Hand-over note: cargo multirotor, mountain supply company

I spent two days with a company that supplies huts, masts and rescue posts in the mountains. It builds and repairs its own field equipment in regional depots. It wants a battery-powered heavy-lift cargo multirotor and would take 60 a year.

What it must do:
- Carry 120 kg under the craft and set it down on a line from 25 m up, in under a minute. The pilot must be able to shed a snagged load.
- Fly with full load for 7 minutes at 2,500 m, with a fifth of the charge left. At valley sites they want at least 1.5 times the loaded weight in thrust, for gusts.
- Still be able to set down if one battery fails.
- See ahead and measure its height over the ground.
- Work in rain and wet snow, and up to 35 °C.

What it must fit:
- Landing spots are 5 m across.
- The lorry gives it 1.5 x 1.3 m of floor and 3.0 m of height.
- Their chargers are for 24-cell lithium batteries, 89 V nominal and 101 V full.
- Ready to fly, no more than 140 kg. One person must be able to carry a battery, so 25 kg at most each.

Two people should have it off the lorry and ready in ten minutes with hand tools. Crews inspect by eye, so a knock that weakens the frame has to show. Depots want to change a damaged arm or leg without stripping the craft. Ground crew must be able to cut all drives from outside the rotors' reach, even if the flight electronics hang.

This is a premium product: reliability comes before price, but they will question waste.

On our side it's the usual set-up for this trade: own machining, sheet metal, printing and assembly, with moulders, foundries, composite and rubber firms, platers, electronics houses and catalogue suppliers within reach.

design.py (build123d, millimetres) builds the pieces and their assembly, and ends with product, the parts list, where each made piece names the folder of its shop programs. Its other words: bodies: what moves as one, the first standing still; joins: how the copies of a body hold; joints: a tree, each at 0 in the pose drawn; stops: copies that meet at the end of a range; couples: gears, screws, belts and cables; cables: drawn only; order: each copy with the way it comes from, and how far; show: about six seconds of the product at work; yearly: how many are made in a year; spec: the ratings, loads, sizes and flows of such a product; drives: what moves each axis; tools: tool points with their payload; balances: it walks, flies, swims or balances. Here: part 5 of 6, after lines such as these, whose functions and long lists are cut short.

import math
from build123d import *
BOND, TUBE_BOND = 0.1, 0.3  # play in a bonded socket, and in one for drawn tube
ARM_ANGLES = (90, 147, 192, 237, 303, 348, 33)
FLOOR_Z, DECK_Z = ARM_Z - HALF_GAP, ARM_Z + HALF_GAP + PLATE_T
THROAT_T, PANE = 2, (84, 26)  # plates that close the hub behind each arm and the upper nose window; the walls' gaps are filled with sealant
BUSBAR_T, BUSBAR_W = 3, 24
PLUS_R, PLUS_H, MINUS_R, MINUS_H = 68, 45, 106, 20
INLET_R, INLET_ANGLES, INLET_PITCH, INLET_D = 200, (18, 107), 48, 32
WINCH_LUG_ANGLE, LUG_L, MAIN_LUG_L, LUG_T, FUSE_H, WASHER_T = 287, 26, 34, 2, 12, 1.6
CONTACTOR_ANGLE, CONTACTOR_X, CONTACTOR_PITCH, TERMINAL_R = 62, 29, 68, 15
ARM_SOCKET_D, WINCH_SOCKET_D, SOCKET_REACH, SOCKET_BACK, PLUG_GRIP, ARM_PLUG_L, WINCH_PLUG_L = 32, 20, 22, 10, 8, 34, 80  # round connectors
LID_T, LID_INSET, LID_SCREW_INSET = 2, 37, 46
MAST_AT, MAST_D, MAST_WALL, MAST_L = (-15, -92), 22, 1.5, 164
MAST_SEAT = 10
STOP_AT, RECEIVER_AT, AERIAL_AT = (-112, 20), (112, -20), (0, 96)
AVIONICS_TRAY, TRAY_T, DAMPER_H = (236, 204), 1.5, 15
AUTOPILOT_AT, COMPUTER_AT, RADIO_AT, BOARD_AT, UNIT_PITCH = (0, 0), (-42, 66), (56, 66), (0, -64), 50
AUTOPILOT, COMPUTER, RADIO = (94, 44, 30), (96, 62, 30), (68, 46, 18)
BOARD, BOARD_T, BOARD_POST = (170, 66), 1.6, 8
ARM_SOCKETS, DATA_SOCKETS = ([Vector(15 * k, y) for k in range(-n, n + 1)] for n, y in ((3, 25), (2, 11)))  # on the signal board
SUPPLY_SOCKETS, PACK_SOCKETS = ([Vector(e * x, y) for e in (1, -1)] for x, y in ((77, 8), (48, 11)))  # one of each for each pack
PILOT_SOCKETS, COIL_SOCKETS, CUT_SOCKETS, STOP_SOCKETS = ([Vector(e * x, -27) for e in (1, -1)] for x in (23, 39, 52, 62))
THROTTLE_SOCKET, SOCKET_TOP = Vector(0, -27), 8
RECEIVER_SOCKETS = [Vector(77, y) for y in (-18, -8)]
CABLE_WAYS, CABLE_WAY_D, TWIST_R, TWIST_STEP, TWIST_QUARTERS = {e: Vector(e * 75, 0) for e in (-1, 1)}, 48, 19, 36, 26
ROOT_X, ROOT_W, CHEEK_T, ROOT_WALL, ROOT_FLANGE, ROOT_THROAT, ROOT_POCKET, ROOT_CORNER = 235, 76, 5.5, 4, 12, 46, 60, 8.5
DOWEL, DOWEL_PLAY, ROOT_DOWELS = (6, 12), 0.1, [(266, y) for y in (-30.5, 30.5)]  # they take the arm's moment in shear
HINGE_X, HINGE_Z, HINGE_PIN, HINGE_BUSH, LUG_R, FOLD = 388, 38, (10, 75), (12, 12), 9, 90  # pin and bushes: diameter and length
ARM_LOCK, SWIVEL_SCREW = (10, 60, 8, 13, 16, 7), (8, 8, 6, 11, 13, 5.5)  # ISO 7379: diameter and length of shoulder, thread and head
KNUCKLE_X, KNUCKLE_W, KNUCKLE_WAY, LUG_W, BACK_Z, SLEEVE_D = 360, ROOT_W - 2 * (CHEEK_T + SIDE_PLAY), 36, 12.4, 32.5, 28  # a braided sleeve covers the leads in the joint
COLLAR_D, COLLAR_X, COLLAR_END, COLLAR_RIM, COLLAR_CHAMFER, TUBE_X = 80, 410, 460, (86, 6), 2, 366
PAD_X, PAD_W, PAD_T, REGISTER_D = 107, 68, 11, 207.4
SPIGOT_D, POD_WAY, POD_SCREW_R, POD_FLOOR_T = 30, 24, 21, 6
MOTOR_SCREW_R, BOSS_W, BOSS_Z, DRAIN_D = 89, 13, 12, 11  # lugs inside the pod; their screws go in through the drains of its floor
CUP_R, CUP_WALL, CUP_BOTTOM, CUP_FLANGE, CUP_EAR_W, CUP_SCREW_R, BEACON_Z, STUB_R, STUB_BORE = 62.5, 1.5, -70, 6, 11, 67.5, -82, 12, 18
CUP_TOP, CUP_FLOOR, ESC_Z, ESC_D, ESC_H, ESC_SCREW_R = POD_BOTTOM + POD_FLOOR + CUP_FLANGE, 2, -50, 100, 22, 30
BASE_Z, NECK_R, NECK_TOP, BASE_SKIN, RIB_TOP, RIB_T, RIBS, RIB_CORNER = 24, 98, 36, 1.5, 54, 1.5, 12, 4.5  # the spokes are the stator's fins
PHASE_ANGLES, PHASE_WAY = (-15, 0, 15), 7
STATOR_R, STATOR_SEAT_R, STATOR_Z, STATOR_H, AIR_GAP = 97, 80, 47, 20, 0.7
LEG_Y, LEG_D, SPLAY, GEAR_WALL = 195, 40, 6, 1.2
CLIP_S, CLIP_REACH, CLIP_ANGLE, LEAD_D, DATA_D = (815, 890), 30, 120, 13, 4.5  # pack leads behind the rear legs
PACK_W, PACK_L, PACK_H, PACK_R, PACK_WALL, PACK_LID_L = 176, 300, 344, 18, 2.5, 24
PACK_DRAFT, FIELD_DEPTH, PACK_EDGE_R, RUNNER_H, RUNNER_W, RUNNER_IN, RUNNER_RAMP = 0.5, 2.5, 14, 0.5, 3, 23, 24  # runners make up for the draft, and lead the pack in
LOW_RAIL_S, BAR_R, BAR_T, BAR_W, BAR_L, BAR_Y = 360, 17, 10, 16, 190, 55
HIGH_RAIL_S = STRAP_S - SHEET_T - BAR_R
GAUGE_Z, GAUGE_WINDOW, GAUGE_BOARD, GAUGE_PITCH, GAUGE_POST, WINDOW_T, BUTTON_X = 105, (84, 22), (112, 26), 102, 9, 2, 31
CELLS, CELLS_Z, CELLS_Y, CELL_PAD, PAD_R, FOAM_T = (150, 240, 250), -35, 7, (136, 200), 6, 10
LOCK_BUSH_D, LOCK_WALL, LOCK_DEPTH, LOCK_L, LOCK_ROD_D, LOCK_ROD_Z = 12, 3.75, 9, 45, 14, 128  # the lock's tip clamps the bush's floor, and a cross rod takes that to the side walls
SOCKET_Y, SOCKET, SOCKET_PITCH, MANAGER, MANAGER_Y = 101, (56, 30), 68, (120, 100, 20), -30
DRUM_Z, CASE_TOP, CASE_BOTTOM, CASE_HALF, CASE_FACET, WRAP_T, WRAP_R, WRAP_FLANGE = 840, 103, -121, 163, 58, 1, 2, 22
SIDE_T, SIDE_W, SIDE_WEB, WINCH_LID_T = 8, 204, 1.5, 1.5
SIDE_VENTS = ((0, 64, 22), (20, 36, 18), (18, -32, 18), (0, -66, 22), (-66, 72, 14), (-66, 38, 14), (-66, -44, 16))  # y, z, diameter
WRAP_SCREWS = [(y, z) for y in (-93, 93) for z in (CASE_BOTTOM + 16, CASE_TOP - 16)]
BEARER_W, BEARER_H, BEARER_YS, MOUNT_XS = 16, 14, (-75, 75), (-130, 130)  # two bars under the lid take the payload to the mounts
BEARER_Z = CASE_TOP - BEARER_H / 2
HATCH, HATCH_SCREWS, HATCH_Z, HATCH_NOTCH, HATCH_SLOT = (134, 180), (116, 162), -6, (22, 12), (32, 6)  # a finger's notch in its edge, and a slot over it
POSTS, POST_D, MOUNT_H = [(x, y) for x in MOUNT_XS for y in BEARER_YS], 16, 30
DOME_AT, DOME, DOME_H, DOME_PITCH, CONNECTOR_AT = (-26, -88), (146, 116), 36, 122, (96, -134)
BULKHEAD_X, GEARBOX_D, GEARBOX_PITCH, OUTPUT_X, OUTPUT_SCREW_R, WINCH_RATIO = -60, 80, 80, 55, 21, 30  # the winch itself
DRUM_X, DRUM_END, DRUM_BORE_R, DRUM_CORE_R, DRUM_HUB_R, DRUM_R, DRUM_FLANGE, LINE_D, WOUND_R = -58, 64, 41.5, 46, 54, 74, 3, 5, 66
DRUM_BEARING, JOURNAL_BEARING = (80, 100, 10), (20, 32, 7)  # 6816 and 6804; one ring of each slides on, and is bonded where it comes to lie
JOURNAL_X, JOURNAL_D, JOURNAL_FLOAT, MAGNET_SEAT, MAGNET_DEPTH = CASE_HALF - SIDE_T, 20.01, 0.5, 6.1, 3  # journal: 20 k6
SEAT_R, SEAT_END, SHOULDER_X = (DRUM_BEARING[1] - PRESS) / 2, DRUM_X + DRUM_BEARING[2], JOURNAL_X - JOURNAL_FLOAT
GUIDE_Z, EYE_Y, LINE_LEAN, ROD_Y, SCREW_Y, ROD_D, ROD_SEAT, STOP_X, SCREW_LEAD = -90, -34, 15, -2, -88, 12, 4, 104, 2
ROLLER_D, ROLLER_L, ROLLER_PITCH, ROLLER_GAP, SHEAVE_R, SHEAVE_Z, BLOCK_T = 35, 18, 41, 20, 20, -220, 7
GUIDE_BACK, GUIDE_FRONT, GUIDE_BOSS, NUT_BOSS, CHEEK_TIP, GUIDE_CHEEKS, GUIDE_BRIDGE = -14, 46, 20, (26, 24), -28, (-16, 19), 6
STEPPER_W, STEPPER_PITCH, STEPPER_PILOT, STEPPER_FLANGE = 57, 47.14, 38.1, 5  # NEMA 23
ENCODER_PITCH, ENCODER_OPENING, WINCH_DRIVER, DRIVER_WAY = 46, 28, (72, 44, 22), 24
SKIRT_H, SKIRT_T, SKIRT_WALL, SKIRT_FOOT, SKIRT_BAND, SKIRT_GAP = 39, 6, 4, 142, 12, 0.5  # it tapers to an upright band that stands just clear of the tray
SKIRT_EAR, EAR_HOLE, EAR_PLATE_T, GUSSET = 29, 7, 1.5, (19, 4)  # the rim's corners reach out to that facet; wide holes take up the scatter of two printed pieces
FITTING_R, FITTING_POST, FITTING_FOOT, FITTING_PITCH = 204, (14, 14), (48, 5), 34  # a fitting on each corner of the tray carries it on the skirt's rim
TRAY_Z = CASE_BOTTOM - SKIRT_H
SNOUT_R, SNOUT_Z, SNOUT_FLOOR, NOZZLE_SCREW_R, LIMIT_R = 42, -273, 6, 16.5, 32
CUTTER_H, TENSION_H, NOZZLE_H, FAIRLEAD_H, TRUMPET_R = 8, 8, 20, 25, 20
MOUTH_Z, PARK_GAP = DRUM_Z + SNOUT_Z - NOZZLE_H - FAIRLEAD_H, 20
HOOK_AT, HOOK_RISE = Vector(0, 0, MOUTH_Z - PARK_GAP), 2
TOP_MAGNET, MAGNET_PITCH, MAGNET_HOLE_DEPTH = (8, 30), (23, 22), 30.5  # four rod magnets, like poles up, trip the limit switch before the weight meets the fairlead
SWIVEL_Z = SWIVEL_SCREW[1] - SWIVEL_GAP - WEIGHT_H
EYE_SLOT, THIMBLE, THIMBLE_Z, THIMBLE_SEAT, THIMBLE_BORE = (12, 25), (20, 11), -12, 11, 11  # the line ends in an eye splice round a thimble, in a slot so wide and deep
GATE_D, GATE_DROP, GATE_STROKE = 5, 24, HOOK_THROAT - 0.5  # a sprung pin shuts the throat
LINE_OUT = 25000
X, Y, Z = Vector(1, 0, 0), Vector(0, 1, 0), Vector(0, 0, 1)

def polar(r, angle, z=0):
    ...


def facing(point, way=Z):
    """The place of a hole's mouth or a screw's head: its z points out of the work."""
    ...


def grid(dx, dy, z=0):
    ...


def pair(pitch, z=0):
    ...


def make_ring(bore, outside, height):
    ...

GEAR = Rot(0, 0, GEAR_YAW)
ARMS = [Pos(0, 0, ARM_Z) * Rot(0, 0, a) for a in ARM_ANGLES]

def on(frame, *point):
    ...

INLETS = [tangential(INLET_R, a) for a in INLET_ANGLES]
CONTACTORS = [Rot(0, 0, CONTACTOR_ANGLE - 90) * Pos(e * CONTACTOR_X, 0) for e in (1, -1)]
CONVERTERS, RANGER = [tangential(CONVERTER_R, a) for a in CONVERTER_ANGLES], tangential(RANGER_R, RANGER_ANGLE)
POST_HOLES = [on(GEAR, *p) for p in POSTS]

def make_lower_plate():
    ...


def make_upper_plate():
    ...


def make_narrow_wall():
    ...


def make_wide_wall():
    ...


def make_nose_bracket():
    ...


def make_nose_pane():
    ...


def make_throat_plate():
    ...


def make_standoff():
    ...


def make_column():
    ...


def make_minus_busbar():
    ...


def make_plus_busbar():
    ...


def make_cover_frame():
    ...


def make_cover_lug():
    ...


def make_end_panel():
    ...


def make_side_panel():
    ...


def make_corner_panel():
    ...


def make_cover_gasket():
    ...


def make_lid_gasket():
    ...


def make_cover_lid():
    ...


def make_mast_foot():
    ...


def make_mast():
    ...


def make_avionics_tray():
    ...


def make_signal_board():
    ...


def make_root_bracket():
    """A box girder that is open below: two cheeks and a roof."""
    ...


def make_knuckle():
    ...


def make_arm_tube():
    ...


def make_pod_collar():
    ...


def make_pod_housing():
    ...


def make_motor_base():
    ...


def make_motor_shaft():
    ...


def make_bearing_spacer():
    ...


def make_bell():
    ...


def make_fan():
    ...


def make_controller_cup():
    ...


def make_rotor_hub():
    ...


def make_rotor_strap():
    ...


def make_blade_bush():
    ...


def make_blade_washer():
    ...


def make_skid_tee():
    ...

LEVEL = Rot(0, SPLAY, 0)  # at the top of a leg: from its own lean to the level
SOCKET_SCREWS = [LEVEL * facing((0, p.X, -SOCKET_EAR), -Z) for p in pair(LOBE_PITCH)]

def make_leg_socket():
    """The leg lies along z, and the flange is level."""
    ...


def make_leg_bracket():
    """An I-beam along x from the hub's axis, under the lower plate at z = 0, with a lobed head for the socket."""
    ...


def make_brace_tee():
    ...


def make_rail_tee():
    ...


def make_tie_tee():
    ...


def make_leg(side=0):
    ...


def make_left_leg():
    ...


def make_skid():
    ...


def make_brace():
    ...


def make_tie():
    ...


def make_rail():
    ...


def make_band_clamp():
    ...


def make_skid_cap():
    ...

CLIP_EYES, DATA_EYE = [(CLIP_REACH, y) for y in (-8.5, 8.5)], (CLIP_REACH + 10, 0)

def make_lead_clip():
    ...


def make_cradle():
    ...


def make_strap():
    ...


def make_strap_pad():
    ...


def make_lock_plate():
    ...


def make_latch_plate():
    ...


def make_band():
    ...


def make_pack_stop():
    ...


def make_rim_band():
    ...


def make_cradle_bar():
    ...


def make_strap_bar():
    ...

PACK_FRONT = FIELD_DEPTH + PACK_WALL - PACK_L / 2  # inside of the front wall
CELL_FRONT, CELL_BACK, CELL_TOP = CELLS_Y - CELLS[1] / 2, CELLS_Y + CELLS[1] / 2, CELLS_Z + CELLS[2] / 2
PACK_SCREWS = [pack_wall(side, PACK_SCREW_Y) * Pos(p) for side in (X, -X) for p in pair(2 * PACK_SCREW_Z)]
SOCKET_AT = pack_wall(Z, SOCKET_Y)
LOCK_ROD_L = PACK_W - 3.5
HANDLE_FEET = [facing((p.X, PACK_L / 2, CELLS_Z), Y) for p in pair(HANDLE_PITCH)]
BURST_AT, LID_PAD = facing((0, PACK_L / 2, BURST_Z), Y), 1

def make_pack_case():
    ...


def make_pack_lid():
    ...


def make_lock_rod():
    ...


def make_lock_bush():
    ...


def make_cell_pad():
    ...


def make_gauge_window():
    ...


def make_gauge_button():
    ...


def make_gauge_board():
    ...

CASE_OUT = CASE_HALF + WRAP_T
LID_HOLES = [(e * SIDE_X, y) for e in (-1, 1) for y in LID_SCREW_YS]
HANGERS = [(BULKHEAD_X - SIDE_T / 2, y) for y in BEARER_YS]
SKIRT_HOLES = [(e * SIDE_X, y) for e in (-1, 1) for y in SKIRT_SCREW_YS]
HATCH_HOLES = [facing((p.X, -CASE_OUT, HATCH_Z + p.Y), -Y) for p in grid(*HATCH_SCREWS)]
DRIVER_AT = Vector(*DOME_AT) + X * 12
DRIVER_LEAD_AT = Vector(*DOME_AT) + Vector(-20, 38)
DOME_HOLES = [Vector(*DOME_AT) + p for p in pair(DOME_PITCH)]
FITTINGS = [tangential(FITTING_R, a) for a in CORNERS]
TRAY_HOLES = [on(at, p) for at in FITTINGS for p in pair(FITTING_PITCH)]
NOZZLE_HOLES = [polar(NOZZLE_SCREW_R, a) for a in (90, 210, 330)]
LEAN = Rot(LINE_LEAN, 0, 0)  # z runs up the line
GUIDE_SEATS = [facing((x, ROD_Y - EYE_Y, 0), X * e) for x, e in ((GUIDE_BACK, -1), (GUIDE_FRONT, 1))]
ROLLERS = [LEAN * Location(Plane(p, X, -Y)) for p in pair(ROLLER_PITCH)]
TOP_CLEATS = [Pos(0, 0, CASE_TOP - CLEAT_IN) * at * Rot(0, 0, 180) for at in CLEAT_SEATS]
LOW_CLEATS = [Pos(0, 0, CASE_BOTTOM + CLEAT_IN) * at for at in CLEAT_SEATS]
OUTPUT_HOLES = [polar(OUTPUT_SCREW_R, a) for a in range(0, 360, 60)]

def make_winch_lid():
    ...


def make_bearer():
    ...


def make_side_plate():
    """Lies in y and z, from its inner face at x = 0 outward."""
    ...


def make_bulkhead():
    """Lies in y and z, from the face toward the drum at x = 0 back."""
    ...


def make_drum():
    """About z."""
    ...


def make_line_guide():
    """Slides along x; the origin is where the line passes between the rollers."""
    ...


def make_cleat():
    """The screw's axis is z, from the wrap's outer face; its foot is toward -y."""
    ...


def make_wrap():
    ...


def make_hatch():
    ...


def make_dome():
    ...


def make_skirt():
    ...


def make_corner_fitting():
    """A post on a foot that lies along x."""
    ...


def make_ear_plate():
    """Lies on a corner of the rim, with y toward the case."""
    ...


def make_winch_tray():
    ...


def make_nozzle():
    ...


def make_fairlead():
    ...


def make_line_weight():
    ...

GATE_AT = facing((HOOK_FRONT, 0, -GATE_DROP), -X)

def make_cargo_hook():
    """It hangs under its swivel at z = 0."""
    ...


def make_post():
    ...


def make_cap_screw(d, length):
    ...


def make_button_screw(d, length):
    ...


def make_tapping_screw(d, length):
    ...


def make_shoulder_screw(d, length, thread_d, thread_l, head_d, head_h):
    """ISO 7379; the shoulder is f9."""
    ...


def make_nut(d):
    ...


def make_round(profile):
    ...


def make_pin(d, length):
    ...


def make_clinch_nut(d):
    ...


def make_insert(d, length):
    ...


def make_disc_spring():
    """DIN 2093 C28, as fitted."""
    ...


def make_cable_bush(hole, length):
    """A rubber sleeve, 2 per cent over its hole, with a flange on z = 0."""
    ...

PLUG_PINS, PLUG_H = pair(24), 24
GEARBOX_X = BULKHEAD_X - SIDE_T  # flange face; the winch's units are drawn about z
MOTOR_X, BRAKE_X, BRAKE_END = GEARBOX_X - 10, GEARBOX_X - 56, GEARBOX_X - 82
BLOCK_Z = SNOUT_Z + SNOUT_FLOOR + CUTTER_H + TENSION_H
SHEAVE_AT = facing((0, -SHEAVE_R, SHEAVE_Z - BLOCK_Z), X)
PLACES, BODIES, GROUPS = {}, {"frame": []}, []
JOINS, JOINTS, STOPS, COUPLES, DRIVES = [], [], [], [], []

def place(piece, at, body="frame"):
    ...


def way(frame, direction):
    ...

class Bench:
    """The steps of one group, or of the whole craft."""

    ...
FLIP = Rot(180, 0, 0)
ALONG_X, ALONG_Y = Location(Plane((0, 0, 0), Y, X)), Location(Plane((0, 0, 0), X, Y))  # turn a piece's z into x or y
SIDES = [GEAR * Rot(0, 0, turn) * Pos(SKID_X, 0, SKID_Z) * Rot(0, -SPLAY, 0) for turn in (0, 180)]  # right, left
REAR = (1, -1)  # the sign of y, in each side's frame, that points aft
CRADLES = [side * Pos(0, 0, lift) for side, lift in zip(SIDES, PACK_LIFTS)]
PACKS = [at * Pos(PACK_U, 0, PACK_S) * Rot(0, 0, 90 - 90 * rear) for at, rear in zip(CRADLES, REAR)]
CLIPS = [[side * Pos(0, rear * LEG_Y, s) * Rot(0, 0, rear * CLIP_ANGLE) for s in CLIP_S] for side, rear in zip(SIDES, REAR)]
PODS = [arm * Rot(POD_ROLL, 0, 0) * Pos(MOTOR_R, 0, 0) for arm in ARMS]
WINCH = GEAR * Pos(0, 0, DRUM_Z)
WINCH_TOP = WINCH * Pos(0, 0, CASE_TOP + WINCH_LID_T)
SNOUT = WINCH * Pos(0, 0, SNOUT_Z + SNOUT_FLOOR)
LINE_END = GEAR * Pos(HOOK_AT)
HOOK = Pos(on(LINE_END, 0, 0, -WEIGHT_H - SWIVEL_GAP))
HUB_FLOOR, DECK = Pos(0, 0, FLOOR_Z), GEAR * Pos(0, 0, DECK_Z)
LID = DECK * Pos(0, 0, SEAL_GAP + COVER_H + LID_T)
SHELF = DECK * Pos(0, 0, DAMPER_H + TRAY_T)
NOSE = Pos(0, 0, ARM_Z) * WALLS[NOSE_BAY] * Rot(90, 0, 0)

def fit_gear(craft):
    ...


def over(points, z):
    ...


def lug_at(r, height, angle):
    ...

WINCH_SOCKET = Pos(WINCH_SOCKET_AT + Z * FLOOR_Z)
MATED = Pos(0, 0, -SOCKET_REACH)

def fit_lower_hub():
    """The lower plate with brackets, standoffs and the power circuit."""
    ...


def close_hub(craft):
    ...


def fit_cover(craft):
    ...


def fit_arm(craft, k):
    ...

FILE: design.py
def fit_winch():
    bench, axle, inside = Bench(), WINCH * ALONG_X, WINCH * Pos(0, 0, CASE_TOP)
    lid = bench.fit("Winch lid", inside)
    bench.fasten("Clinch nut", [inside * facing(p, -Z) for p in DOME_HOLES], 10, join=(lid, "press"))
    bench.fit("Lid bush", WINCH_TOP * Pos(DRIVER_LEAD_AT), Z, 20, (lid, "press"))
    bench.fit("Winch driver", WINCH_TOP * Pos(DRIVER_AT), Z, 30)
    bench.fasten("Unit screw", [inside * facing(DRIVER_AT + p, -Z) for p in pair(UNIT_PITCH)])
    bench.fit("Lid boot", WINCH_TOP * Pos(*CONNECTOR_AT), Z, 20, (lid, "press"))
    bench.fasten("Cleat", [WINCH * Rot(0, 0, turn) * at for turn in (0, 180) for at in TOP_CLEATS], 20, Y, (lid, "glue"))
    bench.fasten("Bearer", [WINCH * Pos(0, y, BEARER_Z) for y in BEARER_YS], 20, -Z)
    bench.fasten("Winch mount", [WINCH_TOP * Pos(*p) for p in POSTS])
    bench.fasten("Post", [WINCH_TOP * Pos(*p, MOUNT_H) for p in POSTS])

    works = Bench()
    bulkhead = works.fit("Bulkhead", WINCH * Pos(BULKHEAD_X, 0, 0))
    drive = [place(piece, axle, body) for piece, body in (("Gearbox case", "frame"), ("Winch stator", "frame"), ("Winch brake", "frame"), ("Winch rotor", "winch rotor"), ("Gearbox output", "drum"))]
    works.take(drive, way(WINCH, -X), 140)
    works.fasten("Gearbox screw", [axle * facing(p + Z * MOTOR_X, -Z) for p in grid(GEARBOX_PITCH, GEARBOX_PITCH)])
    traverse_at = WINCH * Pos(GEARBOX_X, SCREW_Y, GUIDE_Z) * ALONG_X
    nut_at = traverse_at * Pos(0, 0, GUIDE_BACK - GEARBOX_X)
    traverse = [place("Stepper", traverse_at), place("Lead screw", traverse_at, "guide screw"), place("Lead nut", nut_at, "guide")]
    works.take(traverse, way(WINCH, -X), 250)
    works.fasten("Stepper screw", [traverse_at * facing(p - Z * STEPPER_FLANGE, -Z) for p in grid(STEPPER_PITCH, STEPPER_PITCH)], 60)
    rod_at = WINCH * Pos(BULKHEAD_X - ROD_SEAT, ROD_Y, GUIDE_Z) * ALONG_X
    works.fit("Guide rod", rod_at, Z, 20)
    works.fasten("Plate screw", [WINCH * facing((GEARBOX_X, ROD_Y, GUIDE_Z), -X)])
    carriage, eye = Bench("guide"), WINCH * Pos(0, EYE_Y, GUIDE_Z)
    guide = carriage.fit("Line guide", eye, join=(traverse[2], "glue"))  # with retaining compound: a press would pinch the balls
    carriage.fasten("Guide bush", [eye * at * FLIP for at in GUIDE_SEATS], 20, -Z, (guide, "press"))
    for k, at in enumerate(ROLLERS):
        roller, name = eye * at, f"roller {k + 1}"
        carriage.take([place("Roller sleeve", roller * Pos(0, 0, -ROLLER_GAP / 2), "guide"), place("Roller", roller * Pos(0, 0, -ROLLER_L / 2), name)], way(eye * LEAN, Z), 40)
        carriage.fasten("Roller screw", [roller * Pos(0, 0, -GUIDE_CHEEKS[0])], 40)
    works.take(carriage.done("guide"), way(WINCH, X), 200)
    collar_at = WINCH * Pos(STOP_X, ROD_Y, GUIDE_Z) * ALONG_X
    collar = works.fit("Stop collar", collar_at, Z, 110)
    works.fasten("Set screw", [collar_at * facing((0, ROD_D / 2 + 8, 6), Y)], 10)
    spool = Bench("drum")
    drum = spool.fit("Drum", axle)
    spool.bearing("Drum bearing", axle * Pos(0, 0, DRUM_X), -Z, 20, ("drum", drum), ("frame", drive[0], "glue"))
    spool.fit("Encoder magnet", axle * Pos(0, 0, SHOULDER_X + JOURNAL_BEARING[2] - MAGNET_DEPTH), Z, 10, (drum, "glue"))
    spool.fit("Line", axle, join=(drum, "linked"), in_place="wound")
    works.take(spool.done("drum"), way(WINCH, X), 230)
    works.fasten("Frame screw", [axle * Pos(p + Z * DRUM_END) for p in OUTPUT_HOLES], body="drum")
    plate = Bench()
    cheek = plate.fit("Side plate", WINCH * Pos(JOURNAL_X, 0, 0))
    works.bearing("Journal bearing", axle * Pos(0, 0, SHOULDER_X), Z, 20, ("frame", cheek, "glue"), ("drum", drum))
    plate.fit("Screw bush", WINCH * Pos(JOURNAL_X, SCREW_Y, GUIDE_Z) * ALONG_X, -Z, 10, (cheek, "press"))
    plate.fit("Vent bush", WINCH * facing((JOURNAL_X, *SIDE_VENTS[1][:2]), -X), Z, 20, (cheek, "press"))
    plate.fit("Side boot", WINCH * facing((CASE_HALF, *SIDE_VENTS[-1][:2]), X), Z, 20, (cheek, "press"))
    plate.fit("Encoder", axle * Pos(0, 0, CASE_HALF), Z, 20)
    plate.fasten("Encoder screw", [axle * Pos(p) for p in pair(ENCODER_PITCH, CASE_HALF + 3)])
    works.take(plate.done("bearing plate"), way(WINCH, X), 20)
    works.fasten("Plate screw", [WINCH * facing((CASE_HALF, ROD_Y, GUIDE_Z), X)])
    bench.take(works.done("winch works"), -Z, 60)
    bench.fit("Side plate", WINCH * Rot(0, 0, 180) * Pos(JOURNAL_X, 0, 0), X, 30)
    bench.fasten("Bearer screw", [WINCH * facing((e * CASE_HALF, y, BEARER_Z), X * e) for e in (-1, 1) for y in BEARER_YS], 25)
    bench.fasten("Hanger screw", [WINCH_TOP * Pos(*p) for p in HANGERS], 140)
    bench.fasten("Lid screw", [WINCH_TOP * Pos(*p) for p in LID_HOLES], 140)
    bench.fit("Dome", WINCH_TOP * Pos(*DOME_AT), Z, 140)
    bench.fasten("Unit screw", [WINCH_TOP * Pos(p + Z * 4) for p in DOME_HOLES], 140)

    for turn in (0, 180):
        aside, at = Bench(), WINCH * Rot(0, 0, turn)
        wrap = aside.fit("Wrap", at)
        aside.fasten("Clinch nut", [at * hole * facing(-Z * WRAP_T, -Z) for hole in HATCH_HOLES], 10, join=(wrap, "press"))
        aside.fit("Hatch", at * Pos(0, -CASE_OUT, HATCH_Z) * Rot(90, 0, 0), Z, 20)
        aside.fasten("Case screw", [at * hole * Pos(0, 0, WRAP_T) for hole in HATCH_HOLES])
        bench.take(aside.done(f"wrap {turn // 180 + 1}"), way(at, -Y), 100)
        bench.fasten("Case screw", [at * facing((e * CASE_OUT, y, z), X * e) for e in (-1, 1) for y, z in WRAP_SCREWS[:2]])
    bench.fit("Skirt", WINCH * Pos(0, 0, CASE_BOTTOM), -Z, 30)
    bench.fasten("Cleat screw", [WINCH * Rot(0, 0, turn) * at for turn in (0, 180) for at in TOP_CLEATS + LOW_CLEATS])
    bench.fasten("Frame screw", [WINCH * facing((*p, CASE_BOTTOM - SKIRT_T), -Z) for p in SKIRT_HOLES], 50)
    pan, nozzle_at = Bench(), WINCH * Pos(0, 0, SNOUT_Z)
    tray = pan.fit("Winch tray", WINCH * Pos(0, 0, TRAY_Z))
    pan.fasten("Tray insert", [WINCH * Pos(p + Z * TRAY_Z) for p in TRAY_HOLES], join=(tray, "press"))
    pan.fasten("Corner fitting", [WINCH * Pos(0, 0, TRAY_Z) * at for at in FITTINGS])
    pan.fasten("Fitting screw", [WINCH * Pos(p + Z * (TRAY_Z + FITTING_FOOT[1])) for p in TRAY_HOLES], 35)
    pan.fit("Limit switch", SNOUT * Pos(0, LIMIT_R, 0), Z, 140, (tray, "glue"))
    pan.fit("Line cutter", SNOUT, Z, 130)
    pan.fit("Tension sensor", SNOUT * Pos(0, 0, CUTTER_H), Z, 120)
    block = WINCH * Pos(0, 0, BLOCK_Z)
    pan.take([place("Block base", block), place("Block cheeks", block, "swivel"), place("Sheave", block * SHEAVE_AT, "sheave")], Z, 120)
    pan.fit("Nozzle", nozzle_at, -Z, 20)
    pan.fasten("Nozzle screw", [block * Pos(p + Z * (BLOCK_T - 4)) for p in NOZZLE_HOLES], 140)
    pan.fit("Fairlead", nozzle_at * Pos(0, 0, -NOZZLE_H), -Z, 20)
    bench.take(pan.done("tray"), -Z, 20)
    ears = [WINCH * Pos(0, 0, CASE_BOTTOM) * at for at in FITTINGS]
    bench.fasten("Ear plate", ears, 30, -Y)
    bench.fasten("Tray screw", [at * Pos(0, 0, EAR_PLATE_T) for at in ears])

    per_degree = math.radians(WOUND_R - LINE_D / 2)
    travel = [BULKHEAD_X - GUIDE_BACK, STOP_X - GUIDE_FRONT]
    JOINTS.extend([
        {"name": "winch", "type": "hinge", "on": "frame", "moves": "drum", "at": WINCH.position, "axis": way(WINCH, X), "range": [-HOOK_RISE / per_degree, round(LINE_OUT / per_degree)]},
        {"name": "winch rotor", "type": "hinge", "on": "frame", "moves": "winch rotor", "at": WINCH.position, "axis": way(WINCH, X)},
        {"name": "line", "type": "cord", "on": "frame", "moves": "hook", "at": on(GEAR, 0, 0, MOUTH_Z), "axis": -Z, "range": [-HOOK_RISE, LINE_OUT]},
        {"name": "guide", "type": "slide", "on": "frame", "moves": "guide", "at": on(WINCH, 0, ROD_Y, GUIDE_Z), "axis": way(WINCH, X), "range": travel},
        {"name": "swivel", "type": "hinge", "on": "frame", "moves": "swivel", "at": block.position, "axis": Z, "holds_by": "load"},
        {"name": "sheave", "type": "hinge", "on": "swivel", "moves": "sheave", "at": (block * SHEAVE_AT).position, "axis": way(WINCH, X)},
        {"name": "guide screw", "type": "hinge", "on": "frame", "moves": "guide screw", "at": traverse_at.position, "axis": way(WINCH, X)}])
    JOINTS.extend({"name": f"roller {k + 1}", "type": "hinge", "on": "guide", "moves": f"roller {k + 1}", "at": (eye * at).position, "axis": way(eye * at, Z)} for k, at in enumerate(ROLLERS))
    STOPS.extend({"joint": "guide", "at": end, "between": [guide, stop]} for end, stop in zip(travel, (bulkhead, collar)))
    COUPLES.extend([{"follows": "winch rotor", "drive": "winch", "ratio": WINCH_RATIO, "between": drive[3:], "unit": True},
                    {"follows": "line", "drive": "winch", "ratio": per_degree, "drum": drum},  # of the outer layer; the inner ones pay out less
                    {"follows": "guide screw", "drive": "guide", "ratio": -360 / SCREW_LEAD, "between": traverse[1:], "unit": True}])
    DRIVES.extend([{"joint": "winch", "by": [drive[1], drive[3]], "rated": 90, "peak": 180, "speed": 600, "brake": True},
                   {"joint": "guide", "by": traverse[:2], "rated": 1100, "peak": 1600, "speed": 10}])
    return bench.done("winch")


def fit_pack(craft, k, band):
    pack, at, top, bench = f"pack {k + 1}", PACKS[k], PACKS[k] * SOCKET_AT, Bench(f"pack {k + 1}")
    forward = Rot(90, 0, 0)  # turns a piece's z into -y
    case = bench.fit("Pack case", at)
    window = bench.fit("Gauge window", at * Pos(0, FIELD_DEPTH + WINDOW_T - PACK_L / 2, GAUGE_Z) * forward, Z, 10, (case, "glue"))
    bench.fit("Gauge button", at * Pos(BUTTON_X, FIELD_DEPTH - PACK_L / 2, GAUGE_Z) * forward, Z, 20, (window, "glue"))
    board = at * Pos(0, PACK_FRONT + GAUGE_POST + BOARD_T, GAUGE_Z) * forward
    bench.fit("Gauge board", board, -Z, PACK_L)
    bench.fasten("Gauge screw", [board * facing(p, -Z) for p in pair(GAUGE_PITCH)], 10)
    bush = bench.fit("Lock bush", at * Pos(0, BAR_Y, PACK_H / 2), join=(case, "glue"), path=[way(at, -Z) * 12, way(at, Y) * 100])
    stack, middle = Bench(pack), at * Pos(0, CELLS_Y, CELLS_Z)
    cells = stack.fit("Cells", middle)
    stack.fit("Pack manager", at * Pos(0, MANAGER_Y, CELL_TOP) * Rot(0, 0, 90), Z, 20, (cells, "glue"))
    for side, across in ((-Y, X), (Y, X), (-Z, X), (X, Z), (-X, Z)):
        stack.fit("Cell pad", middle * Location(Plane(side * abs(side.dot(Vector(CELLS))) / 2, across, side)), Z, 20, (cells, "glue"))
    bench.take(stack.done(f"cells {k + 1}"), way(at, Y), PACK_L)
    bench.fit("Lock rod", at * Pos(-LOCK_ROD_L / 2, BAR_Y, LOCK_ROD_Z) * ALONG_X, Z, PACK_W + 5, (case, "glue"))
    socket = bench.fit("Pack socket", top, path=[way(top, -Z) * 8, way(at, Y) * 60])
    bench.fasten("Avionics screw", [top * Pos(p) for p in pair(SOCKET_PITCH)])
    back = Bench(pack)
    lid = back.fit("Pack lid", at)  # socket and lid lie in non-setting sealant, and unscrew for a change of cells
    back.fasten("Pack insert", [at * s * Pos(0, 0, -PACK_WALL - BOND) for s in PACK_SCREWS], join=(lid, "press"))
    back.fit("Burst vent", at * BURST_AT, Z, 20, (lid, "glue"))
    back.fit("Handle", at * Location(Plane((0, PACK_L / 2, CELLS_Z), X, Y)), Z, 20)
    back.fasten("Handle screw", [at * foot * facing(-Z * (PACK_WALL + LID_PAD), -Z) for foot in HANDLE_FEET])
    bench.take(back.done(f"pack lid {k + 1}"), way(at, Y), 50)
    bench.fasten("Pack screw", [at * s for s in PACK_SCREWS])
    craft.take(bench.done(pack), way(at, Y), 380)
    lock_at = at * Pos(0, BAR_Y, PACK_H / 2 - LOCK_DEPTH + LOCK_L)  # with the pack short of home, its knob stands 9 higher
    lock = craft.fit("Pack lock", lock_at, Z, LOCK_L + 5, body=f"pack lock {k + 1}")
    plug = craft.fit("Pack plug", top, body=f"plug {k + 1}", path=[way(top, Z) * 25, way(SIDES[k], X) * 200])
    unlocked = 360 * math.ceil(LOCK_L / 1.25)
    freed = {f"pack lock {k + 1}": unlocked, f"plug {k + 1}": 25}
    JOINTS.extend([
        {"name": f"pack lock {k + 1}", "type": "screw", "on": "frame", "moves": f"pack lock {k + 1}", "at": lock_at.position, "axis": way(at, Z), "pitch": 1.25, "range": [0, unlocked], "comes_out": True},
        {"name": f"plug {k + 1}", "type": "slide", "on": pack, "moves": f"plug {k + 1}", "at": top.position, "axis": way(top, Z), "range": [0, 25], "comes_out": True, "holds_by": [plug, socket]},
        {"name": pack, "type": "slide", "on": "frame", "moves": pack, "at": at.position, "axis": way(at, Y), "range": [0, 380], "comes_out": True, "after": freed, "holds_by": [lock, bush]}])
    STOPS.append({"joint": pack, "at": 0, "between": [case, band]})


def fit_hook():
    bench = Bench("hook")
    weight = bench.fit("Line weight", LINE_END)
    bench.fit("Cargo hook", HOOK, -Z, 20, body="hook swivel")
    bench.fit("Swivel screw", LINE_END * Pos(0, 0, SWIVEL_Z), Z, 60, body="hook swivel")
    gate = [place("Gate body", HOOK * GATE_AT, "hook swivel"), place("Gate pin", HOOK * GATE_AT, "gate")]
    bench.take(gate, way(HOOK, -X), 25)
    bench.fasten("Top magnet", [LINE_END * Pos(p) for p in grid(*MAGNET_PITCH, -MAGNET_HOLE_DEPTH)], 40, join=(weight, "glue"))
    bench.fit("Thimble", LINE_END * facing(Z * THIMBLE_Z, X), path=[Z * 30])
    bench.fasten("Thimble screw", [LINE_END * facing((THIMBLE_SEAT, 0, THIMBLE_Z), X)], 45)
    JOINTS.append({"name": "hook swivel", "type": "hinge", "on": "hook", "moves": "hook swivel", "at": HOOK.position, "axis": Z, "holds_by": "load"})
    JOINTS.append({"name": "gate", "type": "slide", "on": "hook swivel", "moves": "gate", "at": (HOOK * GATE_AT).position, "axis": way(HOOK, -X), "range": [0, GATE_STROKE], "holds_by": gate})
    return bench.done("hook")


def fit_craft():
    craft = Bench()
    stops = fit_gear(craft)
    craft.take(fit_lower_hub(), Z, 40)
    for top in PLACES["Leg socket"]:
        for at in SOCKET_SCREWS:
            craft.fit("Leg socket screw", top * at, path=[-Z * 25, way(top * LEVEL, X) * 400])
    close_hub(craft)
    craft.take(fit_winch(), path=[-Z * 100, way(GEAR, -Y) * 500])
    craft.fasten("Post screw", over(POST_HOLES, DECK_Z), 125)
    craft.fit("Winch plug", WINCH_SOCKET * MATED, path=[-Z * (PLUG_GRIP + 1), way(GEAR, -Y) * 130])
    for k in range(len(ARMS)):
        fit_arm(craft, k)
    fit_cover(craft)
    for k, stop in enumerate(stops):
        fit_pack(craft, k, stop)
    craft.take(fit_hook(), -Z, 20)
    return GROUPS + craft.steps


ORDER = fit_craft()


# ======== Cables

# Rails
#   89 V (101 V charged), 490 A in hover and 1030 A for seconds at peak: two packs, each through its fuse, manager, touch-proof plug, two 50 mm2 leads and an inlet.
#     Minus goes to the outer busbar, and each plus through a contactor of its own to the inner one. One pack alone carries a loaded hover only low down and above 87 V.
#   12 V, 4 A: two converters, each on a fused tap of one inlet. On the signal board each coil and each regulator is a branch of its own, fed from either converter
#     through a 1 A fuse and a diode, with a capacitor that outlasts the blowing of any other fuse. A fifth branch feeds the leads, each through a fuse of its own.
#   5 V, 1 A: two regulators on the signal board supply the two inputs of the flight controller, each by its own lead, and that the antenna with its compass.
# Loads
#   Rotor motors: the controller in each pod, on a fuse, a plug and a twisted 16 mm2 pair (70 A in hover, 147 A at peak), a throttle lead of its own and three 10 mm2 phases.
#     It senses the windings and feeds the beacon. The twist in the tube gives the 100 of slack that the fold takes; a shock cord draws it back, and a sleeve covers the joint.
#   Winch motor, brake, stepper and its encoder, drum encoder, tension sensor, limit switch and cutter: the winch driver, one lead each; it has a fused 2.5 mm2 pair (25 A) and a data lead.
#   Nose sensor, rangefinder, computer, radio and pack managers: a data lead each (12 V, ground and CAN at 125 kbit/s, terminated at the star); the packs' pass inlet and plug.
#     Video goes by Ethernet from the nose to the computer and on to the radio.
#   Contactors: a pulse from the flight controller closes each once its pack's voltage matches the bus or the bus is dead. Its auxiliary contact then holds it, through a reset
#     of the controller too, until the controller opens it. The coil's current runs in the pack's data lead through two short pins of the plug, which the socket bridges:
#     they part before the poles do, so a loose plug is dead, and a fresh pack stays off the bus until the next pulse.
#   Stop button: one pole in series with each coil, each on its own lead. It cuts all drives, and the winch brake closes. So do the radio's relay and
#     the stop receiver, from outside the rotors' circle. The receiver too has a pole in series with each coil, and each of its two leads also brings it 12 V.
#   Fans: each bell is its own, and needs no lead.

CABLES = []
RED, GREY_LEAD, JET = "red rubber", "grey rubber", "black rubber"
ARM_LEAD_X, TWIST_X = ROOT_X - THROAT_T + SOCKET_REACH + ARM_PLUG_L, COLLAR_END + 60


def via(frame, point, direction, body="frame"):
    return [body, on(frame, point), way(frame, Vector(direction).normalized())]


def cable(d, finish, *through):
    CABLES.append({"d": d, "finish": finish, "through": list(through)})


def tray_lane(side, lane):
    """A place over a bush of the tray."""
    return CABLE_WAYS[side] + Vector(side * (10 * (lane % 2) - 5), 8 * (lane // 2) - 16, SOCKET_TOP)


def through_tray(top):
    return [via(SHELF, top, -Z), via(SHELF, top - Z * (SOCKET_TOP + DAMPER_H), -Z)]


def from_board(socket, side, lane):
    """From a socket of the signal board down through the tray and the hatchway."""
    start, end = Vector(*BOARD_AT, SOCKET_TOP) + socket, tray_lane(side, lane)
    return [via(SHELF, start, Z), via(SHELF, (start + end) / 2 + Z * 30, end - start), *through_tray(end)]


def along_arm(k, angle, bunch, landing):
    """From the plug through knuckle, tube and collar down to the controller. angle: its place in the twist; bunch: in the collar."""
    arm, root, pod, twist = f"arm {k + 1}", ARMS[k], PODS[k], TWIST_R * math.pi / 2 / TWIST_STEP
    coil = [via(root * Rot(angle + 90 * i, 0, 0), (TWIST_X + TWIST_STEP * i, TWIST_R, 0), (1, 0, twist), arm) for i in range(TWIST_QUARTERS + 1)]
    return [via(root, (ARM_LEAD_X, *bunch), X), via(root, (TUBE_X + 20, *bunch), X, arm), *coil, via(pod, (-PAD_X - 30, *bunch), X, arm), via(pod, (-PAD_X + 30, *bunch), X, arm),
            via(pod, (*landing, ESC_Z + ESC_H), (1, 0, -2), arm)]


def wire_arm(k, socket, side, lane):
    arm, root, pod, top, back = f"arm {k + 1}", ARMS[k], PODS[k], ESC_Z + ESC_H, ROOT_X - THROAT_T - SOCKET_BACK
    for finish, r, height, angle, e in ((RED, PLUS_R, PLUS_H + FUSE_H, 0, 1), (JET, MINUS_R, MINUS_H, 180, -1)):
        cable(8.5, finish, via(lug_at(r, height, ARM_ANGLES[k]), (LUG_L, 0, 5), X), via(root, (150, 5, 16 * e), (1, 0.3, -0.2 * e)), via(root, (back, 0, 7 * e), X))
        cable(8.5, finish, *along_arm(k, angle, (5 * e, -2), (-32, 12 * e)))
    cable(DATA_D, GREY_LEAD, *from_board(socket, side, lane), via(root, (130, 10, 34), X), via(root, (back, 9, 0), X))
    cable(DATA_D, GREY_LEAD, *along_arm(k, 90, (0, 6.5), (-24, 0)))
    cable(SLEEVE_D, JET, via(root, (ARM_LEAD_X, 0, 0), X), via(root, (TUBE_X + 20, 0, 0), X, arm))
    cable(4, GREY_LEAD, via(root, (TUBE_X + 20, 0, 0), X, arm), via(pod, (-PAD_X - 30, 0, 0), X, arm))  # shock cord, seized to the leads at both ends of the twist
    for angle in PHASE_ANGLES:
        phase = pod * Rot(0, 0, angle)
        cable(6, JET, via(phase, (42, 0, top), (1, 0, 2), arm), via(phase, (MOTOR_SCREW_R, 0, BASE_Z - 2), Z, arm), via(phase, (MOTOR_SCREW_R, 0, STATOR_Z - 6), Z, arm))
    cable(2.5, GREY_LEAD, via(pod, (0, 20, top), Z, arm), via(pod, (0, 10, top + 10), -Y, arm), via(pod, (0, 0, top), -Z, arm), via(pod, (0, 0, BEACON_Z + 10), -Z, arm))


def wire_pack(k, socket, side, lane):
    pack, at, inlet, rear = f"pack {k + 1}", PACKS[k], HUB_FLOOR * INLETS[k], REAR[k]
    cells_top, manager_end = CELL_TOP, MANAGER_Y + MANAGER[0] / 2
    for finish, e, eye in ((RED, 1, CLIP_EYES[rear > 0]), (JET, -1, CLIP_EYES[rear < 0])):
        cable(4, finish, via(at, (38 * e, manager_end + 24, cells_top), Z, pack), via(at, (38 * e, manager_end, cells_top + 15), -Y, pack))  # flat braids
        cable(4, finish, via(at, (12 * e, manager_end + 3, cells_top + 10), Y, pack), via(at * SOCKET_AT, (12 * e, 0, -30), Z, pack))
        cable(LEAD_D, finish, via(at * SOCKET_AT, (-12 * e * rear, SOCKET[1] / 2 + 6, PLUG_H / 2), Y, f"plug {k + 1}"),
              via(CRADLES[k], (58 - 4 * e, rear * (LEG_Y + 46 - 9 * e), HIGH_RAIL_S + 4), (-1, 0.2 * rear, 0.25)),
              via(CLIPS[k][0], (*eye, -5), Z), via(CLIPS[k][1], (*eye, 5), Z), via(inlet, (7 * e, 0, -18), Z))
        cable(2, finish, via(at, (2 * e, MANAGER_Y - MANAGER[0] / 2 - 1, cells_top + 10), -Y, pack), via(at, (2 * e, PACK_FRONT + GAUGE_POST + BOARD_T, GAUGE_Z + 7), -Y, pack))
    cable(DATA_D, GREY_LEAD, via(at, (-70, MANAGER_Y - 20, cells_top), Z, pack), via(at, (-MANAGER[1] / 2, MANAGER_Y - 20, cells_top + 12), X, pack))  # cell taps and thermistors
    cable(DATA_D, GREY_LEAD, via(at, (0, manager_end + 3, cells_top + 10), Y, pack), via(at * SOCKET_AT, (0, 0, -30), Z, pack))
    cable(DATA_D, GREY_LEAD, via(at * SOCKET_AT, (0, SOCKET[1] / 2 + 6, PLUG_H / 2 + 7), Y, f"plug {k + 1}"),
          via(CRADLES[k], (58, rear * (LEG_Y + 46), HIGH_RAIL_S + 16), (-1, 0.2 * rear, 0.25)),
          via(CLIPS[k][0], (*DATA_EYE, -5), Z), via(CLIPS[k][1], (*DATA_EYE, 5), Z), via(inlet, (0, -10, -18), Z))
    lug, contactor, converter = lug_at(MINUS_R, MINUS_H, INLET_ANGLES[k]), HUB_FLOOR * CONTACTORS[k], HUB_FLOOR * CONVERTERS[k]
    terminal, outward = contactor * Pos(0, TERMINAL_R, 0) * Rot(0, 0, INLET_ANGLES[k] - CONTACTOR_ANGLE), 1 - 2 * k
    cable(LEAD_D, JET, via(inlet, (0, 22, MINUS_H + BUSBAR_T + 7.5), Y), via(lug, (MAIN_LUG_L, 0, 7.5), -X))
    cable(LEAD_D, RED, via(inlet, (0, 22, PLUS_H + 22), Y), via(terminal, (0, 12, PLUS_H + 22), -Y))
    cable(DATA_D, GREY_LEAD, *from_board(socket, side, lane), via(inlet, (0, 60, 86), -Y), via(inlet, (0, 4, 76), (0, -1, -1)))
    for finish, y in ((RED, 4), (JET, -4)):
        cable(3, finish, via(inlet, (17, 12 + y, 70), X), via(converter, (-58, y, 78), (1, 0, -0.2)), via(converter, (-36, y, 22), -Z))
    cable(DATA_D, RED, *from_board(SUPPLY_SOCKETS[k], outward, 6), via(converter, (26 * (1 - k), 70, 76), -Y), via(converter, (26 - 20 * k, 22, 66), (k, -1, -0.4)), via(converter, (36, 0, 22), -Z))
    cable(3, JET, *from_board(COIL_SOCKETS[k], outward, 8), via(contactor, (21 * outward, 0, PLUS_H - 5), -Z))

def wire_hub():
    ranger, socket = HUB_FLOOR * RANGER, WINCH_SOCKET * Pos(0, 0, SOCKET_BACK) * Rot(0, 0, WINCH_LUG_ANGLE)
    cable(DATA_D, GREY_LEAD, *from_board(DATA_SOCKETS[0], -1, 0), via(NOSE, (-24, 30, -110), Z), via(NOSE, (-30, 6, -30), Z))
    cable(DATA_D, JET, via(SHELF, (COMPUTER_AT[0] - 24, COMPUTER_AT[1] - 20, COMPUTER[2]), Z), *through_tray(tray_lane(-1, 9)),
          via(NOSE, (-36, 30, -110), Z), via(NOSE, (-42, 6, -30), Z))
    cable(DATA_D, GREY_LEAD, *from_board(DATA_SOCKETS[4], 1, 3), via(ranger, (-14, 84, 74), -Y), via(ranger, (0, 0, 26), -Z))
    cable(DATA_D, GREY_LEAD, *from_board(DATA_SOCKETS[3], 1, 0), via(socket, (-50, 22, 62), X), via(socket, (4, 0, 0), -Z))
    cable(4, RED, via(lug_at(PLUS_R, PLUS_H + FUSE_H, WINCH_LUG_ANGLE), (LUG_L, 0, 5), X), via(socket, (-2, -4, 0), -Z))
    cable(4, JET, via(lug_at(MINUS_R, MINUS_H, WINCH_LUG_ANGLE), (LUG_L, 0, 5), X), via(socket, (-6, 16, 16), (0.3, -1, 0)), via(socket, (-2, 4, 0), -Z))


def wire_cover():
    board, lid = SHELF * Pos(*BOARD_AT, SOCKET_TOP), LID * Pos(0, 0, -LID_T)
    right, left = STOP_SOCKETS
    for start, e in (([via(board, right, Z), via(board, (30, -42, 22), -X), via(board, (-62, -42, 22), -X), via(SHELF, (-92, -50, 34), (-1, 3, 0))], -1),
                     ([via(board, left, Z), via(SHELF, (-84, -46, 40), (-1, 2, -0.5))], 1)):
        cable(3, RED, *start, via(SHELF, (2 * e - 106, 2, 30), (-1, 2, 0)), via(lid, (STOP_AT[0] + 2 * e, STOP_AT[1], -24), Z))
    for socket, e in zip(RECEIVER_SOCKETS, (1, -1)):
        cable(DATA_D, GREY_LEAD, via(board, socket, Z), via(SHELF, (100 + 3 * e, -50, 30), (1, 2, 1)), via(lid, (RECEIVER_AT[0] + 3 * e, RECEIVER_AT[1], -24), Z))
    for socket in (*PILOT_SOCKETS, THROTTLE_SOCKET):
        cable(DATA_D, GREY_LEAD, via(board, socket, Z), via(SHELF, (socket.X / 2, -46, 54), Y), via(SHELF, (socket.X / 2, -10, AUTOPILOT[2]), -Z))
    relays = [(socket, (RADIO_AT[0] + x, RADIO_AT[1]), RADIO) for socket, x in zip(CUT_SOCKETS, (24, 12))]
    for socket, at, size in ((DATA_SOCKETS[1], COMPUTER_AT, COMPUTER), (DATA_SOCKETS[2], RADIO_AT, RADIO), *relays):
        cable(DATA_D, GREY_LEAD, via(board, socket, Z), via(SHELF, ((socket.X + at[0]) / 2, 0, 56), Y), via(SHELF, (at[0], at[1] - 12, size[2]), -Z))
    cable(DATA_D, JET, via(SHELF, (COMPUTER_AT[0] + 30, COMPUTER_AT[1], COMPUTER[2]), Z), via(SHELF, (10, RADIO_AT[1], 52), X), via(SHELF, (RADIO_AT[0] - 24, RADIO_AT[1], RADIO[2]), -Z))
    cable(3, JET, via(SHELF, (RADIO_AT[0] - 20, RADIO_AT[1] + 14, RADIO[2]), Z), via(lid, (*AERIAL_AT, -11), Z))
    cable(DATA_D, JET, via(SHELF, (-20, -8, AUTOPILOT[2]), Z), via(SHELF, (-19, -34, 50), -Y), via(SHELF, (-16, -72, 44), -Y), via(lid, (*MAST_AT, -10), Z), via(LID, (*MAST_AT, MAST_SEAT + MAST_L), Z))


def wire_winch():
    def from_driver(k):
        """From the driver down through the lid."""
        hole = DRIVER_LEAD_AT + polar(7, 36 * k)
        return [via(WINCH_TOP, (hole.X + 10, DRIVER_AT.Y + WINCH_DRIVER[1] / 2, 14 + hole.Y - DRIVER_LEAD_AT.Y), Y), via(WINCH_TOP, hole - Z * 2, -Z), via(WINCH_TOP, hole - Z * 14, -Z)]

    for k, (d, finish) in enumerate(((4, RED), (4, JET), (3, GREY_LEAD))):
        lead = Vector(*CONNECTOR_AT) + polar(2.5, 120 * k)  # it slides in the boot, and the loop in the case takes the mounts' travel
        cable(d, finish, *from_driver(k), via(WINCH, (-10, -72 - 5 * k, 76), (1, -0.4, 0)), via(WINCH, (60, -118 - 5 * k, 50), (1, -0.4, 0)), via(WINCH_TOP, lead - Z * 16, Z),
              via(WINCH, lead + Z * (FLOOR_Z - DRUM_Z - SOCKET_REACH - WINCH_PLUG_L), Z))
    for k, d, x, r in ((3, 5, MOTOR_X - 24, 45), (4, 3, BRAKE_X - 14, 44)):
        cable(d, JET, *from_driver(k), via(WINCH, (-64, -90, 92 - 7 * k), -X), via(WINCH, (x, -r, 0), Y))
    cable(3, JET, *from_driver(5), via(WINCH, (-64, -98, 46), (-1, 0, -1)), via(WINCH, (GEARBOX_X - 30, SCREW_Y, GUIDE_Z + STEPPER_W / 2), -Z))
    vent_y, vent_z, _ = SIDE_VENTS[1]
    cable(3, GREY_LEAD, *from_driver(6), via(WINCH, (20, -30, 84), (1, 0.3, 0)), via(WINCH, (DRUM_END + 8, -10, 84), (1, 0.3, 0)), via(WINCH, (JOURNAL_X - 4, vent_y, vent_z), X), via(WINCH, (CASE_HALF, vent_y, vent_z), X),
          via(WINCH, (CASE_HALF + 7, 9, 17), (0, -1, -2)))
    for k, x, end in ((7, -16, via(SNOUT, (-26, 4, CUTTER_H + TENSION_H / 2), (0.2, 0, -1))), (8, -24, via(SNOUT, (-25, 9, CUTTER_H / 2), (0.2, 0, -1))), (9, -32, via(SNOUT, (0, LIMIT_R, 22), -Z))):
        cable(3, GREY_LEAD, *from_driver(k), via(WINCH, (x, -112, 20), -Z), via(WINCH, (x, -112, CASE_BOTTOM), -Z), via(SNOUT, (x - 20, -20, 110), (0, 1, -0.5)), via(SNOUT, (x / 2 - 16, 20, 66), -Z), end)
    down, sheave = way(LEAN, -Z), WINCH * Pos(0, -SHEAVE_R, SHEAVE_Z)
    cable(LINE_D, JET, via(WINCH * LEAN, (0, LINE_D / 2 - WOUND_R, 0), -Z), via(WINCH, (0, EYE_Y, GUIDE_Z), down, "guide"), via(sheave * LEAN, Y * SHEAVE_R, -Z), via(sheave, Y * SHEAVE_R, -Z),
          via(GEAR, Z * MOUTH_Z, -Z), via(LINE_END, (0, 0, 10), -Z, "hook"))
    thimble = LINE_END * Pos(0, 0, THIMBLE_Z)
    cable(LINE_D, JET, via(LINE_END, (0, 0, 10), -Z, "hook"), *[via(thimble * Rot(a, 0, 0), Y * (THIMBLE[0] / 2 - 1), -Z, "hook") for a in (0, -90, -180)],
          via(LINE_END, (0, -1, 10), Z, "hook"))  # the eye splice


for number, route in enumerate(((0, -1, 7), (1, -1, 5), (2, -1, 3), (3, -1, 1), (4, 1, 1), (5, 1, 5), (6, 1, 7))):
    wire_arm(number, ARM_SOCKETS[route[0]], *route[1:])
wire_pack(0, PACK_SOCKETS[0], 1, 4)
wire_pack(1, PACK_SOCKETS[1], -1, 4)
wire_hub()
wire_cover()
wire_winch()


def copies(name, piece):
    return [at * piece for at in PLACES[name]]


if __name__ == "__main__":
    assembly = Compound(children=[
        *copies("Lower plate", make_lower_plate()),  # Lower plate
        *copies("Upper plate", make_upper_plate()),  # Upper plate
        *copies("Narrow wall", make_narrow_wall()),  # Narrow wall
        *copies("Wide wall", make_wide_wall()),  # Wide wall
        *copies("Nose bracket", make_nose_bracket()),  # Nose bracket
        *copies("Nose pane", make_nose_pane()),  # Nose pane
        *copies("Throat plate", make_throat_plate()),  # Throat plate
        *copies("Standoff", make_standoff()),  # Standoff
        *copies("Column", make_column()),  # Column
        *copies("Minus busbar", make_minus_busbar()),  # Minus busbar
        *copies("Plus busbar", make_plus_busbar()),  # Plus busbar
        *copies("Cover frame", make_cover_frame()),  # Cover frame
        *copies("End panel", make_end_panel()),  # End panel
        *copies("Side panel", make_side_panel()),  # Side panel
        *copies("Corner panel", make_corner_panel()),  # Corner panel
        *copies("Cover lug", make_cover_lug()),  # Cover lug
        *copies("Cover gasket", make_cover_gasket()),  # Cover gasket
        *copies("Lid gasket", make_lid_gasket()),  # Lid gasket
        *copies("Cover lid", make_cover_lid()),  # Cover lid
        *copies("Mast foot", make_mast_foot()),  # Mast foot
        *copies("Mast", make_mast()),  # Mast
        *copies("Avionics tray", make_avionics_tray()),  # Avionics tray
        *copies("Signal board", make_signal_board()),  # Signal board
        *copies("Root bracket", make_root_bracket()),  # Root bracket
        *copies("Knuckle", make_knuckle()),  # Knuckle
        *copies("Arm tube", make_arm_tube()),  # Arm tube
        *copies("Pod collar", make_pod_collar()),  # Pod collar
        *copies("Pod housing", make_pod_housing()),  # Pod housing
        *copies("Motor base", make_motor_base()),  # Motor base
        *copies("Motor shaft", make_motor_shaft()),  # Motor shaft
        *copies("Bearing spacer", make_bearing_spacer()),  # Bearing spacer
        *copies("Bell", make_bell()),  # Bell
        *copies("Fan", make_fan()),  # Fan
        *copies("Controller cup", make_controller_cup()),  # Controller cup
        *copies("Rotor hub", make_rotor_hub()),  # Rotor hub
        *copies("Rotor strap", make_rotor_strap()),  # Rotor strap
        *copies("Blade bush", make_blade_bush()),  # Blade bush
        *copies("Blade washer", make_blade_washer()),  # Blade washer
        *copies("Skid tee", make_skid_tee()),  # Skid tee
        *copies("Leg socket", make_leg_socket()),  # Leg socket
        *copies("Leg bracket", make_leg_bracket()),  # Leg bracket
        *copies("Brace tee", make_brace_tee()),  # Brace tee
        *copies("Rail tee", make_rail_tee()),  # Rail tee
        *copies("Tie tee", make_tie_tee()),  # Tie tee
        *copies("Leg", make_leg()),  # Leg
        *copies("Left leg", make_left_leg()),  # Left leg
        *copies("Skid", make_skid()),  # Skid
        *copies("Brace", make_brace()),  # Brace
        *copies("Tie", make_tie()),  # Tie
        *copies("Rail", make_rail()),  # Rail
        *copies("Band clamp", make_band_clamp()),  # Band clamp
        *copies("Skid cap", make_skid_cap()),  # Skid cap
        *copies("Lead clip", make_lead_clip()),  # Lead clip
        *copies("Cradle", make_cradle()),  # Cradle
        *copies("Strap", make_strap()),  # Strap
        *copies("Strap pad", make_strap_pad()),  # Strap pad
        *copies("Lock plate", make_lock_plate()),  # Lock plate
        *copies("Latch plate", make_latch_plate()),  # Latch plate
        *copies("Band", make_band()),  # Band
        *copies("Rim band", make_rim_band()),  # Rim band
        *copies("Pack stop", make_pack_stop()),  # Pack stop
        *copies("Cradle bar", make_cradle_bar()),  # Cradle bar
        *copies("Strap bar", make_strap_bar()),  # Strap bar
        *copies("Pack case", make_pack_case()),  # Pack case
        *copies("Pack lid", make_pack_lid()),  # Pack lid
        *copies("Lock bush", make_lock_bush()),  # Lock bush
        *copies("Lock rod", make_lock_rod()),  # Lock rod
        *copies("Cell pad", make_cell_pad()),  # Cell pad
        *copies("Gauge window", make_gauge_window()),  # Gauge window
        *copies("Gauge button", make_gauge_button()),  # Gauge button
        *copies("Gauge board", make_gauge_board()),  # Gauge board
        *copies("Winch lid", make_winch_lid()),  # Winch lid
        *copies("Bearer", make_bearer()),  # Bearer
        *copies("Side plate", make_side_plate()),  # Side plate
        *copies("Bulkhead", make_bulkhead()),  # Bulkhead
        *copies("Drum", make_drum()),  # Drum
        *copies("Line guide", make_line_guide()),  # Line guide
        *copies("Wrap", make_wrap()),  # Wrap
        *copies("Hatch", make_hatch()),  # Hatch
        *copies("Cleat", make_cleat()),  # Cleat
        *copies("Dome", make_dome()),  # Dome
        *copies("Skirt", make_skirt()),  # Skirt
        *copies("Winch tray", make_winch_tray()),  # Winch tray
        *copies("Corner fitting", make_corner_fitting()),  # Corner fitting
        *copies("Ear plate", make_ear_plate()),  # Ear plate
        *copies("Nozzle", make_nozzle()),  # Nozzle
        *copies("Fairlead", make_fairlead()),  # Fairlead
        *copies("Line weight", make_line_weight()),  # Line weight
        *copies("Cargo hook", make_cargo_hook()),  # Cargo hook
        *copies("Post", make_post()),  # Post
        *copies("Tee screw", make_button_screw(3, 6)),  # Tee screw
        *copies("Band screw", make_button_screw(5, 12)),  # Band screw
        *copies("Strap screw", make_button_screw(5, 20)),  # Strap screw
        *copies("Plate screw", make_button_screw(6, 14)),  # Plate screw
        *copies("Unit screw", make_button_screw(4, 8)),  # Unit screw
        *copies("Busbar screw", make_button_screw(5, 10)),  # Busbar screw
        *copies("Lug screw", make_button_screw(6, 10)),  # Lug screw
        *copies("Terminal screw", make_cap_screw(8, 16)),  # Terminal screw
        *copies("Sensor screw", make_cap_screw(4, 16)),  # Sensor screw
        *copies("Nose screw", make_cap_screw(4, 12)),  # Nose screw
        *copies("Avionics screw", make_button_screw(3, 8)),  # Avionics screw
        *copies("Panel screw", make_tapping_screw(2.9, 9.5)),  # Panel screw
        *copies("Cover screw", make_cap_screw(4, 18)),  # Cover screw
        *copies("Cover lug screw", make_tapping_screw(4.2, 13)),  # Cover lug screw
        *copies("Rotor screw", make_button_screw(6, 45)),  # Rotor screw
        *copies("Blade bolt", make_button_screw(10, 35)),  # Blade bolt
        *copies("Cup screw", make_button_screw(4, 10)),  # Cup screw
        *copies("Collar screw", make_cap_screw(6, 16)),  # Collar screw
        *copies("Motor screw", make_cap_screw(6, 25)),  # Motor screw
        *copies("Key screw", make_button_screw(5, 12)),  # Key screw
        *copies("Clamp screw", make_cap_screw(5, 20)),  # Clamp screw
        *copies("Arm lock", make_shoulder_screw(*ARM_LOCK)),  # Arm lock
        *copies("Pack screw", make_button_screw(4, 8)),  # Pack screw
        *copies("Gauge screw", make_tapping_screw(2.9, 9.5)),  # Gauge screw
        *copies("Gearbox screw", make_cap_screw(6, 18)),  # Gearbox screw
        *copies("Stepper screw", make_cap_screw(5, 12)),  # Stepper screw
        *copies("Bearer screw", make_button_screw(6, 20)),  # Bearer screw
        *copies("Hanger screw", make_button_screw(5, 25)),  # Hanger screw
        *copies("Lid screw", make_button_screw(5, 12)),  # Lid screw
        *copies("Frame screw", make_button_screw(5, 16)),  # Frame screw
        *copies("Encoder screw", make_button_screw(3, 10)),  # Encoder screw
        *copies("Case screw", make_button_screw(4, 8)),  # Case screw
        *copies("Nozzle screw", make_cap_screw(4, 35)),  # Nozzle screw
        *copies("Tray screw", make_cap_screw(5, 16)),  # Tray screw
        *copies("Fitting screw", make_cap_screw(5, 12)),  # Fitting screw
        *copies("Post screw", make_cap_screw(8, 120)),  # Post screw
        *copies("Leg bracket screw", make_button_screw(8, 16)),  # Leg bracket screw
        *copies("Leg socket screw", make_cap_screw(6, 20)),  # Leg socket screw
        *copies("Fuse screw", make_button_screw(6, 25)),  # Fuse screw
        *copies("Roller screw", make_button_screw(6, 35)),  # Roller screw
        *copies("Thimble screw", make_cap_screw(6, 25)),  # Thimble screw
        *copies("Swivel screw", make_shoulder_screw(*SWIVEL_SCREW)),  # Swivel screw
        *copies("Cleat screw", make_tapping_screw(4.2, 13)),  # Cleat screw
        *copies("Handle screw", make_button_screw(6, 14)),  # Handle screw
        *copies("Set screw", make_round([(0, 0), (3, 0), (3, -7.4), (2.4, -8), (0, -8)])),  # Set screw
        *copies("Long stud", make_pin(5, 20)),  # Long stud
        *copies("Short stud", make_pin(5, 12)),  # Short stud
        *copies("Cradle nut", make_nut(5)),  # Cradle nut
        *copies("Fuse washer", make_ring(6.4, 12, WASHER_T)),  # Fuse washer
        *copies("Terminal washer", make_ring(8.4, 16, WASHER_T)),  # Terminal washer
        *copies("Lid nut", make_nut(16)),  # Lid nut
        *copies("Socket nut", make_nut(20)),  # Socket nut
        *copies("Arm socket nut", make_nut(ARM_SOCKET_D)),  # Arm socket nut
        *copies("Aerial nut", make_nut(8)),  # Aerial nut
        *copies("Clinch nut", make_clinch_nut(4)),  # Clinch nut
        *copies("Busbar nut", make_clinch_nut(6)),  # Busbar nut
        *copies("Main nut", make_clinch_nut(8)),  # Main nut
        *copies("Dowel", make_pin(*DOWEL)),  # Dowel
        *copies("Hinge pin", make_pin(*HINGE_PIN)),  # Hinge pin
        *copies("Blade spring", make_disc_spring()),  # Blade spring
        *copies("Board post", make_ring(3, 4.2, BOARD_POST)),  # Board post
        *copies("Cover insert", make_insert(4, 6)),  # Cover insert
        *copies("Pack insert", make_insert(4, 4)),  # Pack insert
        *copies("Tray insert", make_insert(5, 8)),  # Tray insert
        *copies("Pod bush", make_cable_bush(POD_WAY, POD_FLOOR_T + PAD_T + 1)),  # Pod bush
        *copies("Vent bush", make_cable_bush(SIDE_VENTS[1][2], SIDE_T)),  # Vent bush
